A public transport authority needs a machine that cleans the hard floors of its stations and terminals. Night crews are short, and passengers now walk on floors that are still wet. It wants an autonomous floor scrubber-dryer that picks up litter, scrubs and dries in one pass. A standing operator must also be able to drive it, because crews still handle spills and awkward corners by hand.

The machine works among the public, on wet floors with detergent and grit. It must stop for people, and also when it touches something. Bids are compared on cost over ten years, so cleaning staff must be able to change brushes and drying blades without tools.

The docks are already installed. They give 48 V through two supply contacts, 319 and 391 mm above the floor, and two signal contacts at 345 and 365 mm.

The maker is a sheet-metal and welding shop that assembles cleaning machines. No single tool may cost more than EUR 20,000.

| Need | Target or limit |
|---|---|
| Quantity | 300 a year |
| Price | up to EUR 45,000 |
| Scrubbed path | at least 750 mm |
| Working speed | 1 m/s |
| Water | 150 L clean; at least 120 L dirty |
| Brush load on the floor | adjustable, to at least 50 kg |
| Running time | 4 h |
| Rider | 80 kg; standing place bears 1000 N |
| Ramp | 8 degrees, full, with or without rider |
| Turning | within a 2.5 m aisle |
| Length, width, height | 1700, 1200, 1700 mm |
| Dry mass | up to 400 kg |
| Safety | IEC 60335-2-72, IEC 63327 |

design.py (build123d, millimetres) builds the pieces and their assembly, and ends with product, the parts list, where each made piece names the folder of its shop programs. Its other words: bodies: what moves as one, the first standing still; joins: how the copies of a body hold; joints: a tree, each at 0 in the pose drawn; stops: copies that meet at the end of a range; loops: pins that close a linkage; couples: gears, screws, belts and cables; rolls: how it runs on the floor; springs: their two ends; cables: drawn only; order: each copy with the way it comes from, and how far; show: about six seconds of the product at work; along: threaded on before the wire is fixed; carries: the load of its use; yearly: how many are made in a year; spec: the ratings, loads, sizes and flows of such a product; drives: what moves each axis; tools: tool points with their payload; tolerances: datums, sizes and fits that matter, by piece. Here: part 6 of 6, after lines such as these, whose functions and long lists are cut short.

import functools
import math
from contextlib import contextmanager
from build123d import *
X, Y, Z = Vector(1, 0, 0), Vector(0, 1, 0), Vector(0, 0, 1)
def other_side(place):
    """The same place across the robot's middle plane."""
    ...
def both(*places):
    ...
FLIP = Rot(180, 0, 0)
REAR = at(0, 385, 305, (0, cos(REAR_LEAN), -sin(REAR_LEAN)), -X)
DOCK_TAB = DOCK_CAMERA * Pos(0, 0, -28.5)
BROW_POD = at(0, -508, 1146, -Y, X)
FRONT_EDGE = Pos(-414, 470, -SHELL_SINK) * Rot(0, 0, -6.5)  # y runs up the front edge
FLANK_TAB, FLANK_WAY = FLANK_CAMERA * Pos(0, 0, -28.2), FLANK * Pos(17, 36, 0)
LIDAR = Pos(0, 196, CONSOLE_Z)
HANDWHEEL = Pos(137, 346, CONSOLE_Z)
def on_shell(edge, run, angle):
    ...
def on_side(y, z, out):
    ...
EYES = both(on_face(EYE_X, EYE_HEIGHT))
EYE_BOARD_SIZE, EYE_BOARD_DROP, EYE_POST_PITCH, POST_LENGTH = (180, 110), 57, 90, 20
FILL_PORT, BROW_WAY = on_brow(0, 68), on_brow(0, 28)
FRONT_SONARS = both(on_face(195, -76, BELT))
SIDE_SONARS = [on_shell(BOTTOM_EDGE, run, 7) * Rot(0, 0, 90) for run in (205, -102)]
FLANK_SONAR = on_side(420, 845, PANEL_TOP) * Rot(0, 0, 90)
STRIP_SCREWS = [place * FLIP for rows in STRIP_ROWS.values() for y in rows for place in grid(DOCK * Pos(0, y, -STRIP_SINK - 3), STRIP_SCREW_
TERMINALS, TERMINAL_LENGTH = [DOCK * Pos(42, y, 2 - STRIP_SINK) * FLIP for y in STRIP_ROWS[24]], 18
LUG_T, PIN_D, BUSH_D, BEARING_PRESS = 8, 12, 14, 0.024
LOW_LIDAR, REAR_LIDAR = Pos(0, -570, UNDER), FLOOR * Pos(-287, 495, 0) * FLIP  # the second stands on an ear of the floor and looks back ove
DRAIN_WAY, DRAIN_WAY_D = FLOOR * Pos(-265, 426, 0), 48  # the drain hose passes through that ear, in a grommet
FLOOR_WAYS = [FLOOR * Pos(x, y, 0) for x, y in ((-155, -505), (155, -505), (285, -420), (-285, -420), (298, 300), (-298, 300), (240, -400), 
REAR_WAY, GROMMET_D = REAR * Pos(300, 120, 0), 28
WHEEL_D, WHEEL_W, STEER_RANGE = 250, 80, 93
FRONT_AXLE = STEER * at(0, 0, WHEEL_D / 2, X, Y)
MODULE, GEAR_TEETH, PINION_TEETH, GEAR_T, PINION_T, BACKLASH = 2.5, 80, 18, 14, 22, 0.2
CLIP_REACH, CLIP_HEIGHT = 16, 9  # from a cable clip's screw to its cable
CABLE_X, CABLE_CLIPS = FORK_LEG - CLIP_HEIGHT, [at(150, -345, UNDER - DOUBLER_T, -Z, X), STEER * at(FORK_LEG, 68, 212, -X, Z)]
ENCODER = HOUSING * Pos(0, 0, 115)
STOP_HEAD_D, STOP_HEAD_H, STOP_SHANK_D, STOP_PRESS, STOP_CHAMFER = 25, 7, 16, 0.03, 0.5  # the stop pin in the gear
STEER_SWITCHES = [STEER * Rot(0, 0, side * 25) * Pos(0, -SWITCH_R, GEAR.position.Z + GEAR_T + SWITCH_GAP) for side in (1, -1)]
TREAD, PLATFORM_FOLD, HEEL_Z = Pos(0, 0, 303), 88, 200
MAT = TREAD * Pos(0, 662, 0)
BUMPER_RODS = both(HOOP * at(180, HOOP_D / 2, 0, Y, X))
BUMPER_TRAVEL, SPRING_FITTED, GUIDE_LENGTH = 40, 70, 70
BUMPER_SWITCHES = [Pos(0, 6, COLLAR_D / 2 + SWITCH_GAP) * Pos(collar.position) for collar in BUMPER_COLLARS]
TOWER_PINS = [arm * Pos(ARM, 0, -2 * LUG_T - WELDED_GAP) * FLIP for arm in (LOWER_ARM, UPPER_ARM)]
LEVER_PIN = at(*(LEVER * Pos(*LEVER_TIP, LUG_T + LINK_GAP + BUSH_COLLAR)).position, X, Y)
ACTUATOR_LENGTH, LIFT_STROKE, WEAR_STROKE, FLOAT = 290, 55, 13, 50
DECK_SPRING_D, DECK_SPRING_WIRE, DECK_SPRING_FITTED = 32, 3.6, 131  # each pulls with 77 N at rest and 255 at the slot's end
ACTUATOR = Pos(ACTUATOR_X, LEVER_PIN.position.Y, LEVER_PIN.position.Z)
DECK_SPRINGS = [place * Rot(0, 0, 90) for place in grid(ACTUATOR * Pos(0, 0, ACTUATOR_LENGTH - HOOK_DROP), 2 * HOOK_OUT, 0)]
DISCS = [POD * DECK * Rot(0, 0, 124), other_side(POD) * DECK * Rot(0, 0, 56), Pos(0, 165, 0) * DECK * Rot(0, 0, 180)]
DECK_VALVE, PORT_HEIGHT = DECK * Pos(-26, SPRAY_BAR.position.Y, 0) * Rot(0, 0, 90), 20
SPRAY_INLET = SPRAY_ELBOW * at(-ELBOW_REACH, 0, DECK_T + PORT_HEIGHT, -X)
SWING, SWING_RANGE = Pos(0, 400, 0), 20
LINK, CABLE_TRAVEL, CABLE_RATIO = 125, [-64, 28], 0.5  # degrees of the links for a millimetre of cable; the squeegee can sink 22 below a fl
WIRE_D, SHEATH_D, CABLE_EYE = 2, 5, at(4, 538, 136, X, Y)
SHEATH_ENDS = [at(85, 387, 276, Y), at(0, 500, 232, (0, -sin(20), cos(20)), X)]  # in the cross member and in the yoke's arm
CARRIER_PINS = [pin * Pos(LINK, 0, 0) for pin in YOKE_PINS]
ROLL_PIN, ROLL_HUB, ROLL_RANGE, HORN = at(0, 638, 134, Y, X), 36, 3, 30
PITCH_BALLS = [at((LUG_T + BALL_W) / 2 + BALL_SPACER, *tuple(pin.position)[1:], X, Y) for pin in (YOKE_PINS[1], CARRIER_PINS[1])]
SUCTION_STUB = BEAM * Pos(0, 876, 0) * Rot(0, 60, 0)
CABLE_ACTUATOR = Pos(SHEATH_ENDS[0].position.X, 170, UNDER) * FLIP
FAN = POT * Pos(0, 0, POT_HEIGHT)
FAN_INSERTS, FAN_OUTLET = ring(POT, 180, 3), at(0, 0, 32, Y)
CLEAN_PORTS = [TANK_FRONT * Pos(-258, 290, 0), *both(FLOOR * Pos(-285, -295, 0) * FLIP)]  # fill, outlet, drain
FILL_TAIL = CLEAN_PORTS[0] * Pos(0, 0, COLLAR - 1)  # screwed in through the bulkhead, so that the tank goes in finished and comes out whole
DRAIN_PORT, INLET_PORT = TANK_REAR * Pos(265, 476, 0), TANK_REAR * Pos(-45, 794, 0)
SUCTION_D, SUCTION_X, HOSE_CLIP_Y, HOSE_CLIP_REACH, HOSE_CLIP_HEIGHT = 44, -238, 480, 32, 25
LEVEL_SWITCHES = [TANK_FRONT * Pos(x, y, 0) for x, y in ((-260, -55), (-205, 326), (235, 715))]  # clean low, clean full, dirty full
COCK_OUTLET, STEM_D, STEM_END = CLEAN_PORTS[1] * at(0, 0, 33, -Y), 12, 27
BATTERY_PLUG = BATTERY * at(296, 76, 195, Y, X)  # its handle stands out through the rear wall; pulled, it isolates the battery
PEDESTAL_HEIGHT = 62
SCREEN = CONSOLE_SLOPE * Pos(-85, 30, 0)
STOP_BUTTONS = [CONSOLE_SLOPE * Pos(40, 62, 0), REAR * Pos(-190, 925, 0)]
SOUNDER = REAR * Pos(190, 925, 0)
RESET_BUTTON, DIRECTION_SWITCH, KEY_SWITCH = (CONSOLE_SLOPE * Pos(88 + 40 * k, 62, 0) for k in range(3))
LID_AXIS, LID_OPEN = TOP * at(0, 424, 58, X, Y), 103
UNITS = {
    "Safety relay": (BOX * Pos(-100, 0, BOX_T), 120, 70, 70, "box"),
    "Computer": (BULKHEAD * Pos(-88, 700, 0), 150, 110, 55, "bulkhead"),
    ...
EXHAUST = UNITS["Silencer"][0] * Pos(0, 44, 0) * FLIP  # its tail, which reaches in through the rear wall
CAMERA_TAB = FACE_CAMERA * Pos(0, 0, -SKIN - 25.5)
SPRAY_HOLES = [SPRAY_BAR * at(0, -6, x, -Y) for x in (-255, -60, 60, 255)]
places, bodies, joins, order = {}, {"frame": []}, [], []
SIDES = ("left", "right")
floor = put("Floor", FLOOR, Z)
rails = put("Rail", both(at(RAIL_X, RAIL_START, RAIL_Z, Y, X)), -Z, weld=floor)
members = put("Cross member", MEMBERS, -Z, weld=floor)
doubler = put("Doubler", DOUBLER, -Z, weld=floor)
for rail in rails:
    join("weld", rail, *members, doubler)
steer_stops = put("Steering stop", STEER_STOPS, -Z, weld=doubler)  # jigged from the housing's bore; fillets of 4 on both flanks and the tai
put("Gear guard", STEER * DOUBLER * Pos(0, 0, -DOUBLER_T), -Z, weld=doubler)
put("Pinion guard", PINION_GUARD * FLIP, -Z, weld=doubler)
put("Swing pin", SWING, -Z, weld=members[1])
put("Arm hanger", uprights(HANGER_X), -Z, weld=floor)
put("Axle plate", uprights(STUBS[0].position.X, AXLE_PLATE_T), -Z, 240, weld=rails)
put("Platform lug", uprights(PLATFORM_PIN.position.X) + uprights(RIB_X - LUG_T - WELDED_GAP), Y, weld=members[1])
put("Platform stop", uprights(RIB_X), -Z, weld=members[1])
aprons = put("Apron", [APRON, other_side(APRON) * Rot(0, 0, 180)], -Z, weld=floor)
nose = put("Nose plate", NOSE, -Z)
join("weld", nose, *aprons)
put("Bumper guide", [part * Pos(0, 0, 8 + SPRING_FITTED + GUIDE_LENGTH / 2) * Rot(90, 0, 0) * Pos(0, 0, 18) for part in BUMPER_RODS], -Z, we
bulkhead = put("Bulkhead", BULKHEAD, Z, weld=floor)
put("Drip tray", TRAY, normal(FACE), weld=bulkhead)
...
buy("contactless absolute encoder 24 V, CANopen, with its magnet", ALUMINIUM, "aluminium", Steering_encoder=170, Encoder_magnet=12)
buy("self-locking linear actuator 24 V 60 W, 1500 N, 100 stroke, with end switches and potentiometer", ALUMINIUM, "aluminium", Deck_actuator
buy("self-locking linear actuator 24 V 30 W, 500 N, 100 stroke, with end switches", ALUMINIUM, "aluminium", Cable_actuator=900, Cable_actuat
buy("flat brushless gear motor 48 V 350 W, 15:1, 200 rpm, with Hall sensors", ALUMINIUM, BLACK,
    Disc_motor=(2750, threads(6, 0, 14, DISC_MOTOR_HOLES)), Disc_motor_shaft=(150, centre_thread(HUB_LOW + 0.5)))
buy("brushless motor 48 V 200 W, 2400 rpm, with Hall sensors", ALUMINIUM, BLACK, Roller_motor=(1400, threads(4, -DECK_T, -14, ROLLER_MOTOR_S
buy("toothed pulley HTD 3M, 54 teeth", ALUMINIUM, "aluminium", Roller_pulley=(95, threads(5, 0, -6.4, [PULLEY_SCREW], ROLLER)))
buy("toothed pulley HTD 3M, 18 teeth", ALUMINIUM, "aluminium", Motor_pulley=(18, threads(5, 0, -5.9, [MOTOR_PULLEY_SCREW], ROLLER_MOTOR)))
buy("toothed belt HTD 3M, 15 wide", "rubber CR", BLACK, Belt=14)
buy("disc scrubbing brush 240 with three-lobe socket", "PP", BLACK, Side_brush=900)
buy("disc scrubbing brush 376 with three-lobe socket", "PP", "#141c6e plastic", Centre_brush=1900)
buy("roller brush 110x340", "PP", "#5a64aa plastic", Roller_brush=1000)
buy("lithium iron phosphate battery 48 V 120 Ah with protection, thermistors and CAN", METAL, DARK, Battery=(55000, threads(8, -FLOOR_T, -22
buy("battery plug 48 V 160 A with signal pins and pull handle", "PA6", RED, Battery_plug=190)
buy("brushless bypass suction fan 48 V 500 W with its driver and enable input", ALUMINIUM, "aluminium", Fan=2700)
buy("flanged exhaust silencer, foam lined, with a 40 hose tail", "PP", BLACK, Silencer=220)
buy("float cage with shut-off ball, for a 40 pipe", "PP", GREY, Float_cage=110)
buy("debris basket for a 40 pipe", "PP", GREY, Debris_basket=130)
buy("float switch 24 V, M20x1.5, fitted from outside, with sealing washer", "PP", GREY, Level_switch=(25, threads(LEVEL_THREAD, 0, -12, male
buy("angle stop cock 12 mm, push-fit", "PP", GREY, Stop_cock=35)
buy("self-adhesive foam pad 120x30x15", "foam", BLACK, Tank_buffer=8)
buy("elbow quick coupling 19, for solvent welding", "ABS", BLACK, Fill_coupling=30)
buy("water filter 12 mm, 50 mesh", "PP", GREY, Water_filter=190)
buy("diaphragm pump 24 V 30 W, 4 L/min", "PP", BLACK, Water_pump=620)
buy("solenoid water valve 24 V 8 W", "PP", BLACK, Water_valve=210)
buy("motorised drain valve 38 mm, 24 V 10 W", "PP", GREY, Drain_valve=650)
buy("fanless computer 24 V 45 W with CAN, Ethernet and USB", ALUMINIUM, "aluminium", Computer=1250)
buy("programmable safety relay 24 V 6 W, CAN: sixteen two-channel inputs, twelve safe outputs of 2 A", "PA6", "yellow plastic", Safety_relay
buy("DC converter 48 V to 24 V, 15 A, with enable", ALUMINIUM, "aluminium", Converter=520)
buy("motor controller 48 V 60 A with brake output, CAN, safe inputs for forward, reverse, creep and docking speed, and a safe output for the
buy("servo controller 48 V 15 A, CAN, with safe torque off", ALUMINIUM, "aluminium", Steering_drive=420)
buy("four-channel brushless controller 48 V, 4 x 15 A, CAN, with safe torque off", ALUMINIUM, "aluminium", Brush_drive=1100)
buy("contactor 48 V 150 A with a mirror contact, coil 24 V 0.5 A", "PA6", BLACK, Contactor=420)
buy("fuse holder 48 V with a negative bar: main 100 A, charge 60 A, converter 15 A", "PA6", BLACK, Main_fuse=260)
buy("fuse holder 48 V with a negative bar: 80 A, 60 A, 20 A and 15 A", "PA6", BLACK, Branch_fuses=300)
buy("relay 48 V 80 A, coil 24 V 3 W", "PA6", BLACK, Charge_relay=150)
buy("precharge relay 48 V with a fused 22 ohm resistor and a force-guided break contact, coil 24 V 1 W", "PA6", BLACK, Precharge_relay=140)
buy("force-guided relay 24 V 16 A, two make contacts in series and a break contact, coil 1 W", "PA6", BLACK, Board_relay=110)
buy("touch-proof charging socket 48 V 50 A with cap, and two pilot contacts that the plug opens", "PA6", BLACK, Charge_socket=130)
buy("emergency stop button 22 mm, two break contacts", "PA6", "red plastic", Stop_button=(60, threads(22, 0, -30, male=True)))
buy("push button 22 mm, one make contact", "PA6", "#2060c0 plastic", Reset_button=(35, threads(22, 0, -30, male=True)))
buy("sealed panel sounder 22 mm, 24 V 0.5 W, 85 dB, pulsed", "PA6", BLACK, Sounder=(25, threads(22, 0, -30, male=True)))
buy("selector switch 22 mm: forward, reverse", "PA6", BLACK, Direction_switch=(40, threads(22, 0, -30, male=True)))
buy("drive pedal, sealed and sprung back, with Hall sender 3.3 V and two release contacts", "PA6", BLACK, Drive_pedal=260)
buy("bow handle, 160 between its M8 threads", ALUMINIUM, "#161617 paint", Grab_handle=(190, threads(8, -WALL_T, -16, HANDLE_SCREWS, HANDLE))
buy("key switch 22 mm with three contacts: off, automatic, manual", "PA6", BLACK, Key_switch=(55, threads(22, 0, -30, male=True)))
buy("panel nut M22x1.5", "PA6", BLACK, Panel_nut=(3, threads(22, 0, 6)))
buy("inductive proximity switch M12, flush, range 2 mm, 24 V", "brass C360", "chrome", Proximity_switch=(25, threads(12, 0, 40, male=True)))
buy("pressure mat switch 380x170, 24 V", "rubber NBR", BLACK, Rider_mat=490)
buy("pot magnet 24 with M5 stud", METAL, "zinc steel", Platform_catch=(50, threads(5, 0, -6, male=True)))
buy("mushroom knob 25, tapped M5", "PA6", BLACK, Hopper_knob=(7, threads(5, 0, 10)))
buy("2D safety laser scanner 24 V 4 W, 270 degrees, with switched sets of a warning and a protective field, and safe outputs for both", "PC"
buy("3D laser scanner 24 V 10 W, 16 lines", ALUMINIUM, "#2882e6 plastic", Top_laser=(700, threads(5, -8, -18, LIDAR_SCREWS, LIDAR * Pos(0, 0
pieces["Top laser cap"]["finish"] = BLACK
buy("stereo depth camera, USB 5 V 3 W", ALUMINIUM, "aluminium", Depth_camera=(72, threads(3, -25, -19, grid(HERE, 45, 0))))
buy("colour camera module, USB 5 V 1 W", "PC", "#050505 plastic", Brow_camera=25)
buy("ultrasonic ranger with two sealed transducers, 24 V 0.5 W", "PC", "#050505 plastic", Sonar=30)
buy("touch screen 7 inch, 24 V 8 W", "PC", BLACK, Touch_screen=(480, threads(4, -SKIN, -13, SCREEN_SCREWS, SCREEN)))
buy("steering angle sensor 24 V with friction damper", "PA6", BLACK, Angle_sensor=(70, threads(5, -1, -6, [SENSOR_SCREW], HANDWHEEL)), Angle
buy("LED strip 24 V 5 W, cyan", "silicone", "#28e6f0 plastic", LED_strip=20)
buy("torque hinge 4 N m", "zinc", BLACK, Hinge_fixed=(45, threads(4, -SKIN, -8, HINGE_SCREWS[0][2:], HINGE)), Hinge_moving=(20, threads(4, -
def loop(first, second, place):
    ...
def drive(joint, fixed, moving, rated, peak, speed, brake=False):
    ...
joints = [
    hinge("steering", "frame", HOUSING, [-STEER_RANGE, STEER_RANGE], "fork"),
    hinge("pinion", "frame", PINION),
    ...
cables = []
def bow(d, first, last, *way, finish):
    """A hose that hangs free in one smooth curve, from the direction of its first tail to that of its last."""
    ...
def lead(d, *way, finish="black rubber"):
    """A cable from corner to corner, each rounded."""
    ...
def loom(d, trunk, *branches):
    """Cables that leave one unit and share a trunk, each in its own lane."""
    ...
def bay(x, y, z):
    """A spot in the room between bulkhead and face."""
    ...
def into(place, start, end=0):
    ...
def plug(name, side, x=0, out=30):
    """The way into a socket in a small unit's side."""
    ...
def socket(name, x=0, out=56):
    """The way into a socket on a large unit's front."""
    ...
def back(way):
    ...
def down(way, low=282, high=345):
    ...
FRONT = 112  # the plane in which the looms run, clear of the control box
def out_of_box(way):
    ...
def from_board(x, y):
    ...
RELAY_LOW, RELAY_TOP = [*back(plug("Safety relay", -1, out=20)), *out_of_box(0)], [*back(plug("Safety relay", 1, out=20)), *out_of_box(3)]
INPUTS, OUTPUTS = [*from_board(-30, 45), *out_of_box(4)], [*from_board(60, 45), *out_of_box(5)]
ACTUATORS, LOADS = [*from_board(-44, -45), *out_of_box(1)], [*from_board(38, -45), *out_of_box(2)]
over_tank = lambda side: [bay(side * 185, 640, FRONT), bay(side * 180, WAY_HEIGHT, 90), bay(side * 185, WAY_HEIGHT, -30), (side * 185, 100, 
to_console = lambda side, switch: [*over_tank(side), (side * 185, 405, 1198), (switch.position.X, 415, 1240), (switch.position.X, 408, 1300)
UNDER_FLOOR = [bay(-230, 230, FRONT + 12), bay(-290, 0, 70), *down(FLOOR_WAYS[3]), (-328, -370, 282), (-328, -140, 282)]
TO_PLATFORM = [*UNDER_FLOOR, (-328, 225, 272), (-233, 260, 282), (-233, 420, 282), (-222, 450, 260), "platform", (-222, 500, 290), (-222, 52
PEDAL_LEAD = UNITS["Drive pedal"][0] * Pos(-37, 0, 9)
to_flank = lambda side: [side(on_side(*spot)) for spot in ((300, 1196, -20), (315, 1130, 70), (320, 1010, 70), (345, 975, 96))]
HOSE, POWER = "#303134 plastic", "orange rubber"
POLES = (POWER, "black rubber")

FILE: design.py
def along_floor(front, rear, x, z):
    """Down through one grommet, back under the floor's right edge, and up through another."""
    return [*down(front, z), (x, front.position.Y + 50, z), (x, 235, z), (rear.position.X, 275, z), *back(down(rear, z, 365))]


# Power.
for k, finish in enumerate(POLES):
    aside = Pos(0, 10 * k - 5)
    lead(8, *back(plug("Main fuse", -1, 30 - 14 * k)), bay(290, -10, 60 + 12 * k), *along_floor(aside * FLOOR_WAYS[2], aside * FLOOR_WAYS[4], 327, 270 - 9 * k),
         BATTERY_PLUG * Pos(0, 85, 10 + 13 * k), BATTERY_PLUG * Pos(0, 30, 10 + 13 * k), finish=finish)
    lead(7, *back(plug("Main fuse", -1, -14 * k, 22)), bay(262, 10, 40 + 10 * k), *along_floor(Pos(8 * k - 4, 0) * FLOOR_WAYS[8], Pos(8 * k - 4, 0) * FLOOR_WAYS[7], 335 - 8 * k, 252),
         *into(UNITS["Charge socket"][0] * Pos(0, 4 - 8 * k, 0), -30), finish=finish)
    lead(8, *back(plug("Branch fuses", -1, -30 + 12 * k, 24)), bay(215, 270, 70 + 12 * k), *socket("Traction drive", 54 - 14 * k), finish=finish)
    lead(7, *back(plug("Branch fuses", 1, -12 + 12 * k)), bay(240, 470, 70 + 12 * k), *socket("Brush drive", 74 - 14 * k), finish=finish)
lead(8, *back(plug("Main fuse", 1, 20, 20)), *plug("Contactor", -1, out=20), finish=POWER)
lead(8, *back(plug("Contactor", 1)), *plug("Branch fuses", -1, 25), finish=POWER)
lead(8, *back(plug("Main fuse", 1, -26)), bay(229, 240, 30), *plug("Branch fuses", -1, 4))
lead(7, *back(plug("Branch fuses", 1, -28, 20)), bay(220, 440, 60), bay(200, 480, FRONT + 20), *socket("Steering drive", 40, 90))
lead(7, *back(plug("Branch fuses", 1, 24)), bay(200, 480, FRONT), *over_tank(1), (145, 190, 1198), (120, 275, 1330), FAN * Pos(46, 0, 110))
lead(7, *back(plug("Main fuse", 1, -8, 14)), bay(245, 150, FRONT), bay(285, 300, FRONT), bay(270, 620, FRONT), *socket("Converter", 44))
lead(7, *back(plug("Main fuse", 1, -35, 14)), *plug("Charge relay", -1, 8, 18), finish=POWER)
from_lug = lambda terminal: back(into(terminal * Pos(12, 0, TERMINAL_LENGTH), 60, 16))
lead(7, *from_lug(TERMINALS[0]), (180, -490, 470), bay(195, 110, 70), *plug("Charge relay", -1, -6), finish=POWER)
lead(7, *from_lug(TERMINALS[1]), (190, -490, 400), bay(190, 30, 50), *plug("Main fuse", -1, -32, 16))
lead(5, *back(socket("Converter", -44)), *socket("Computer", 54, 41))
lead(5, *back(socket("Converter", -20)), bay(-40, 480, FRONT), *back(RELAY_TOP))
lead(4, *back(socket("Converter", 10)), *to_console(1, KEY_SWITCH))
lead(5, *back(socket("Converter", -32)), bay(-150, 620, FRONT), bay(-190, 525, FRONT), bay(-264, 532, 70), *plug("Board relay", 1, -8, 16))
lead(5, *back(plug("Board relay", -1, -8)), bay(-200, 400, FRONT), bay(-100, 240, FRONT), *back(out_of_box(1)), *back(from_board(-8, -45)))
lead(4, *back(plug("Main fuse", 1, -17, 10)), bay(215, 140, 60), bay(115, 140, 60), *plug("Precharge relay", -1, 8, 22), finish=POWER)
lead(4, *back(plug("Precharge relay", 1, 8)), bay(130, 251, 60), bay(240, 262, 60), *plug("Contactor", 1, -12, 20), finish=POWER)

# CAN: computer, safety relay, control board, steering, brush and traction drives, battery.
lead(4, *back(socket("Computer", 40)), bay(-48, 580, FRONT), *back(out_of_box(4)), *back(from_board(-61, 26)))
lead(4, *back(socket("Computer", 30)), bay(-80, 580, FRONT), *back(RELAY_TOP))
lead(4, *from_board(-61, 6), *out_of_box(4), *socket("Steering drive", 24))
lead(4, *back(socket("Steering drive", 10)), *socket("Brush drive", -74, 46))
lead(4, *back(socket("Brush drive", -60)), bay(0, 400, FRONT), *socket("Traction drive", -20))
lead(4, *back(socket("Traction drive", -8)), bay(200, 140, FRONT + 20), bay(295, -10, 90), *along_floor(Pos(7, 0) * FLOOR_WAYS[2], Pos(7, 0) * FLOOR_WAYS[4], 327, 280),
     BATTERY_PLUG * Pos(0, 85, 36), BATTERY_PLUG * Pos(0, 30, 36))

# Motors. Between its two clips 490 of the traction cable hang free, in a loop behind the wheel; full lock takes up 450. It is drawn as it lies with the wheel straight
through_clip = lambda clip, y: clip * Pos(CLIP_REACH, y, CLIP_HEIGHT)
LOOP_Y, LOOP_Z = -205, 255
lead(12, *back(socket("Traction drive", 15, 70)), bay(150, 70, 170), *down(FLOOR_WAYS[1], 235, 400), (166, -425, 235), through_clip(CABLE_CLIPS[0], 28), through_clip(CABLE_CLIPS[0], -25),
     (166, LOOP_Y, LOOP_Z), (CABLE_X, LOOP_Y, LOOP_Z), "fork", through_clip(CABLE_CLIPS[1], 12), through_clip(CABLE_CLIPS[1], -68), FRONT_AXLE * Pos(0, 53.5, CABLE_X))
from_steering = lambda x: [*back(socket("Steering drive", x, 90)), bay(-60, 100, FRONT + 30)]
lead(8, *from_steering(-10), (122.5, -500, 502), (122.5, -455, 502))
loom(4, from_steering(-34), into(ENCODER, 60, 20), *([(switch.position.X, -490, 400), *into(switch, 70, 40)] for switch in STEER_SWITCHES))
motor_plug = lambda motor: [motor * Pos(60, y, 44) for y in (-78, -52)]
loom(7, [*back(socket("Brush drive", 20, 80)), bay(195, 440, FRONT + 20), bay(255, 20, FRONT), *down(FLOOR_WAYS[6]), (258, -330, 280), (258, -150, 280), (290, -90, 230)],
     ["deck", (280, -10, 150), (338, 110, 156), *motor_plug(DISCS[0])],
     ["deck", (256, -10, 140), (250, 58, 130), (120, 70, 130), (10, 250, 160), *motor_plug(DISCS[2])],
     ["deck", (268, -10, 135), (256, 66, 138), (150, 66, 138), (60, 104, 126), (-130, 104, 126), (-170, 92, 132), *motor_plug(DISCS[1])],
     ["deck", (274, -10, 130), (262, 50, 124), (120, 50, 124), (30, -125, 150), (-49, -125, 150)])
for d, x, start in ((5, -8, ACTUATORS), (4, 8, [*from_board(-80, -8), *out_of_box(1)])):  # the deck actuator's motor and potentiometer
    lead(d, *start, bay(-90, 130, 170), "deck actuator", *(ACTUATOR * Pos(x, y, 200) for y in (-100, -66)))
lead(4, *ACTUATORS, *UNDER_FLOOR, (-328, 220, 290), (-240, 236, 290), (-226, 236, 240), (-164, 236, 240), (-140, 215, 282), (-140, 90, 282), (30, 90, 268), (60, 90, 268))
loom(4, [*LOADS, *UNDER_FLOOR], [(-328, -75, 280), (-316, -75, 280)],
     [(-328, 0, 280), (-288, 52, 262), (-246, 92, 221), "deck", (-146, 76, 154), (-80, 42, 162), DECK_VALVE * Pos(0, 15, 46)],
     [(-328, 240, 282), *back(down(FLOOR_WAYS[5])), (-298, 340, 420), *into(REAR_WAY, -20, 20), REAR * Pos(316, 170, 22), REAR * Pos(316, 212, 22), REAR * Pos(300, 212, 22)])
lead(4, *LOADS, bay(195, 300, FRONT + 10), *over_tank(1), (145, 200, 1198), (120, 275, 1345), FAN * Pos(46, 0, 125))
loom(4, OUTPUTS, [bay(185, 440, FRONT), bay(185, 260, FRONT), *plug("Charge relay", 1, out=25)], [bay(100, 440, FRONT + 30), bay(60, 40, 190), *into(STRIP_SCREWS[7], 40, 2.2)],
     *(into(eye * Pos(0, -EYE_BOARD_DROP, -25.6), -30) for eye in EYES))

# Safety circuit and the rider's controls.
loom(4, RELAY_LOW, *([bay(way.position.X * 1.2, 60, 175), *down(Pos(-8, 0) * way, 250), *into(switch, 70, 40)] for way, switch in zip(back(FLOOR_WAYS[:2]), BUMPER_SWITCHES)),
     [bay(200, 250, FRONT), *plug("Contactor", 1, 12, 16)], socket("Traction drive", -50), [bay(-20, 0, 170), *into(LOW_LIDAR * Pos(0, 8, 0), 40)],
     [*TO_PLATFORM, (-215, 600, 306), MAT * Pos(-190, -62, 3)], [*TO_PLATFORM, PEDAL_LEAD])
loom(4, [*back(plug("Safety relay", -1, 24, 20)), *out_of_box(0)], [bay(60, 250, FRONT), *plug("Precharge relay", 1, -8)],
     [*UNDER_FLOOR, (-328, 240, 272), (-305, 290, 282), (-305, 470, 282), *into(REAR_LIDAR * Pos(0, 8, 0), 18)],
     [bay(200, 130, FRONT + 10), bay(270, 0, 80), *along_floor(Pos(0, 7) * FLOOR_WAYS[8], Pos(0, 7) * FLOOR_WAYS[7], 331, 244), *into(UNITS["Charge socket"][0] * Pos(8, 0, 0), -30)])
loom(4, RELAY_TOP, [*over_tank(-1), (-185, 425, 1198), (150, 425, 1198), *into(STOP_BUTTONS[1], -50, -30)], to_console(-1, RESET_BUTTON), to_console(1, KEY_SWITCH),
     [*over_tank(-1), (-185, 400, 1198), *into(SOUNDER, -50, -30)], socket("Steering drive", -46), [bay(0, 480, FRONT), *socket("Brush drive", -40)], [bay(-190, 440, FRONT), *plug("Board relay", -1, 8)])
lead(4, *back(into(STOP_BUTTONS[1], -50, -30)), *to_console(1, STOP_BUTTONS[0])[-3:])
lead(4, *from_board(-80, -24), *out_of_box(1), *TO_PLATFORM, PEDAL_LEAD)

# Sensors, lights and console.
camera_plug = lambda tab, out, x=36: into(tab * Pos(x, 0, 0), -out)
loom(4, [*back(socket("Computer", 20)), bay(-60, 600, FRONT)], [bay(35, 580, 150), *camera_plug(CAMERA_TAB, 30)], [bay(-50, 600, 180), bay(-40, 700, 190), *into(BROW_WAY, -20), BROW_POD * Pos(0, 8, -12)],
     [bay(-60, 440, FRONT + 30), bay(-35, 60, 170), *camera_plug(DOCK_TAB, 30)], [bay(-40, 440, FRONT + 30), bay(0, 0, 170), *into(LOW_LIDAR * Pos(0, 8, 0), 40)])
loom(4, [*back(socket("Computer", -40)), *over_tank(-1)], [(-140, 140, 1236), (30, 140, 1236), (30, 185, 1236), *into(LIDAR, -70, PEDESTAL_HEIGHT)],
     [(-185, 380, 1198), (-85, 412, 1250), (-85, 405, 1325), SCREEN * Pos(0, 20, 0)], [*to_flank(other_side), *into(other_side(FLANK_WAY), -18, 2), *camera_plug(other_side(FLANK_TAB), 6)])
lead(4, *back(socket("Computer")), bay(0, 660, FRONT), *over_tank(1), *to_flank(lambda place: place), *into(FLANK_WAY, -18, 2), *camera_plug(FLANK_TAB, 6, -36))
loom(4, INPUTS, [*over_tank(1), (165, 300, 1198), *into(HANDWHEEL, -140, -58)], to_console(1, KEY_SWITCH), to_console(1, DIRECTION_SWITCH), [bay(235, 650, 70), *into(LEVEL_SWITCHES[2], 50, 14)],
     [bay(-190, 440, FRONT), *into(LEVEL_SWITCHES[1], 70, 14)], [bay(-200, 400, FRONT), bay(-260, 130, FRONT), *into(LEVEL_SWITCHES[0], 50, 14)],
     [bay(-20, 440, FRONT + 30), bay(-60, 40, 190), *into(STRIP_SCREWS[4], 40, 2.2)])
loom(4, [*from_board(20, 45), *out_of_box(5)], *([bay(sonar.position.X, 60, 180), *into(sonar, -45, -11)] for sonar in FRONT_SONARS),
     *([*over_tank(sign), *to_flank(side), *into(side(FLANK_SONAR), -22, -11)] for sign, (_, side) in zip((1, -1), HANDS)))
for (_, side), eye, sonar, way in zip(HANDS, EYES, FRONT_SONARS, FLOOR_WAYS[2:]):
    lead(3, *back(into(eye * Pos(0, -30, -25.6), -25)), *(side(on_shell(FRONT_EDGE, run, angle) * Pos(0, 0, -depth)) for run, angle, depth in ((520, 72, 45), (520, 70, 5), (520, 50, 6), (505, 35, 9), (477, 35, 12))))
    lead(3, *back(into(sonar * Pos(12, 0, 0), -30, -11)), *down(Pos(-7, 0) * way, 270, 330), *(side(on_side(*spot)) for spot in ((-425, 280, 50), (-425, 286, 85), (-300, 286, 86))), side(SIDE_SONARS[0] * Pos(27, 0, -8)))
    lead(3, *map(side, (SIDE_SONARS[0] * Pos(-27, 0, -8), on_side(-100, 286, 86), on_side(0, 286, 86), SIDE_SONARS[1] * Pos(27, 0, -8))))

# The squeegee's lift: a wire with a nipple at one end and a loop at the other, bare outside its sheath.
lead(SHEATH_D, *into(SHEATH_ENDS[0], 1, 90), "yoke", *into(SHEATH_ENDS[1], 56))
cables.append({"d": WIRE_D, "finish": "steel", "through": [["cable rod", point(CABLE_ACTUATOR, y=-140, z=24), list(Y)], *cables[-1]["through"],
                                                           ["carrier", point(CABLE_EYE, -4, 12.5, -LUG_T / 2), direction(SHEATH_ENDS[1] * FLIP)]]})

# Hoses; each end is drawn butting on its tail, but is pushed over it and held by a worm-drive clip
lead(30, *back(into(FILL_PORT, -130, -43)), bay(-120, 660, 150), bay(-258, 640, 140), bay(-258, 290, 140), FILL_TAIL * Pos(0, 0, 38), finish=HOSE)
tail = lambda name, side, out=0: UNITS[name][0] * Pos(0, side * (UNITS[name][2] / 2 + 14 + out), PORT_HEIGHT)
lead(18, *back(into(COCK_OUTLET, 36, 26)), tail("Water filter", 1, 10), tail("Water filter", 1), finish=HOSE)
lead(18, tail("Water filter", -1), tail("Water pump", 1), finish=HOSE)
# From the pump to the deck 340 of hose hang free under the left rail, and bend on no less than 4 diameters over the whole lift
bow(18, Y, X, tail("Water pump", -1), (-276, 43, 263), (-242, 77, 222), "deck", (-141, 60, 150), tail("Water valve", 1), finish=HOSE)
lead(18, "deck", tail("Water valve", -1), SPRAY_INLET, finish=HOSE)
# Below its clip the suction hose hangs free, with slack for the squeegee's whole swing and lift
lead(SUCTION_D, "squeegee", *back(into(SUCTION_STUB, 190, 100)), (262, 560, 215), "frame", (250, 455, 260), *(REAR * Pos(SUCTION_X, up, HOSE_CLIP_HEIGHT) for up in (130, 600)),
     *into(INLET_PORT, 140, 45), finish=HOSE)
lead(44, *back(into(DRAIN_PORT, 70, 38)), *(REAR * Pos(265, up, out) for up, out in ((428, 97), (365, 88), (327, 30), (290, 30))), finish=HOSE)
lead(46, *back(into(FAN * FAN_OUTLET, 135, 110)), *into(EXHAUST, 55, 30), finish=HOSE)
lead(44, REAR * Pos(265, 170, 30), REAR * Pos(265, 110, 30), *down(DRAIN_WAY, 245, 360), (-265, 520, 235), (-265, 525, 185), finish=HOSE)

product = {
    "name": "Autonomous stand-on floor scrubber",
    "yearly": 300,

    "pieces": pieces,
    "bodies": bodies,
    "joins": joins,
    "joints": joints,
    "stops": [
        *({"joint": "steering", "at": side * STEER_RANGE, "between": [gear_stop, stop]} for side, stop in zip((1, -1), steer_stops)),
        {"joint": "bumper", "at": 0, "between": [bumper_clips[0], "Bumper guide-1"]},
        {"joint": "bumper", "at": BUMPER_TRAVEL, "between": [sleeves[0], "Bumper guide-1"]},
        *({"joint": "deck float", "at": end, "between": ["Spring pin-1", "Actuator lug-1"]} for end in (0, FLOAT)),
        {"joint": "platform", "at": 0, "between": ["Platform rib-1", "Platform stop-1"]},
        {"joint": "platform", "at": PLATFORM_FOLD, "between": ["Tread-1", "Platform catch-1"]},
        {"joint": "hopper", "at": 0, "between": [hopper, cheek]},
        *({"joint": "swing", "at": side * SWING_RANGE, "between": ["Yoke stop-1", "Cross member-2"]} for side in (1, -1)),
        *({"joint": "squeegee roll", "at": side * ROLL_RANGE, "between": [roll_lugs[1], "Carrier fin-1"]} for side in (1, -1)),
        {"joint": "lid", "at": 0, "between": ["Lid-1", "Lid rest-1"]},
        {"joint": "lid", "at": -LID_OPEN, "between": ["Lid-1", "Laser pedestal-1"]},
    ],
    "loops": [
        loop("deck rod", "lift frame", LEVER_PIN),
        *(loop(f"{side} upper arm", "deck", pin) for side, pin in zip(SIDES, both(TOWER_PINS[1]))),
        loop(LINK_BODIES[1], "carrier", CARRIER_PINS[0]),
        loop("pitch link", "carrier", PITCH_BALLS[1]),
    ],
    "couples": [
        {"follows": "pinion", "drive": "steering", "ratio": -GEAR_TEETH / PINION_TEETH, "between": ["Steering pinion-1", "Steering gear-1"]},
        {"follows": "roller motor", "drive": "roller", "between": ["Motor pulley-1", "Roller pulley-1"], "belt": "Belt-1"},
        {"follows": "carrier", "drive": "squeegee lift", "ratio": -CABLE_RATIO, "cable": True},  # a mean ratio; the wire only pulls, and slackens once the wheels bear
    ],
    "springs": [
        *({"copy": name, "from": ["bumper", point(place, z=8)], "to": ["frame", point(place, z=8 + SPRING_FITTED)]} for name, place in zip(springs, BUMPER_RODS)),
        *({"copy": name, "from": ["float pin", point(place)], "to": ["frame", point(place, z=DECK_SPRING_FITTED)]} for name, place in zip(deck_springs, DECK_SPRINGS)),
    ],
    "drives": [
        drive("traction", "Wheel drive-1", "Wheel drive hub-1", 110, 220, 458, True),
        drive("steering", "Steering servo-1", "Steering output-1", 75, 150, 60),
        # The two actuators hold by their self-locking screws, not by brakes
        drive("deck lift", "Deck actuator-1", "Deck actuator rod-1", 1500, 2000, 15, True),
        drive("squeegee lift", "Cable actuator-1", "Cable actuator rod-1", 500, 700, 15, True),
        *(drive(body, f"Disc motor-{k}", f"Disc motor shaft-{k}", 14, 28, 1200) for k, body in enumerate(DISC_BODIES, 1)),
        drive("roller", "Roller motor-1", "Roller motor shaft-1", 2.3, 4.6, 4800),
    ],
    "rolls": {"along": [0, -1, 0], "wheels": [["traction", "Front wheel-1"], ["left wheel", "Rear tyre-1"], ["right wheel", "Rear tyre-2"]], "driven_by": "traction"},
    "tools": [{"on": "Clean tank-1", "at": [0, -60, 540], "payload_kg": 150}, {"on": "Rider mat-1", "at": point(MAT, z=6), "payload_kg": 80}],
    "carries": [{"on": ["Rider mat-1"], "newtons": 1000}, {"on": ["Clean tank-1"], "newtons": 1500}],
    "tolerances": {"Stop pin": {"features": [{"at": [(STOP_SHANK_D + STOP_PRESS) / 2, 0, -GEAR_T / 2], "size": "js7"}]}},
    "cables": cables,
    "order": order,
    "show": [
        {"move": {"deck lift": LIFT_STROKE, "deck float": 0, "squeegee lift": CABLE_TRAVEL[1], "steering": 60, "handwheel": 180}, "seconds": 1},
        {"move": {"steering": 0, "handwheel": 0}, "light": True, "seconds": 1},
        {"move": {"deck lift": 0, "deck float": 0, "squeegee lift": -38}, "seconds": 1},
        {"move": {"traction": 360, "left disc": -1080, "right disc": 1080, "centre disc": 1080, "roller": 2160}, "seconds": 2.5, "steady": True},
        {"move": {"steering": -45, "handwheel": -135, "swing": 15, "left disc": -1440, "right disc": 1440, "centre disc": 1440, "roller": 2880}, "seconds": 1},
    ],
    # Dry mass; the flows are the clean tank's, from its filler to its outlet, and the spray bar's.
    "spec": {"size": [1470, 1030, 1500], "grams": 350000, "volts": 48, "run_hours": 4,
             "flows": [{"of": "water", "bar": 0.05, "in": point(CLEAN_PORTS[0], z=30), "out": point(CLEAN_PORTS[1], z=20), "bore": 7},
                       {"of": "water", "bar": 1, "in": point(SPRAY_INLET, z=-5), "out": point(SPRAY_HOLES[0], z=-0.7), "bore": 1.5}]},
}
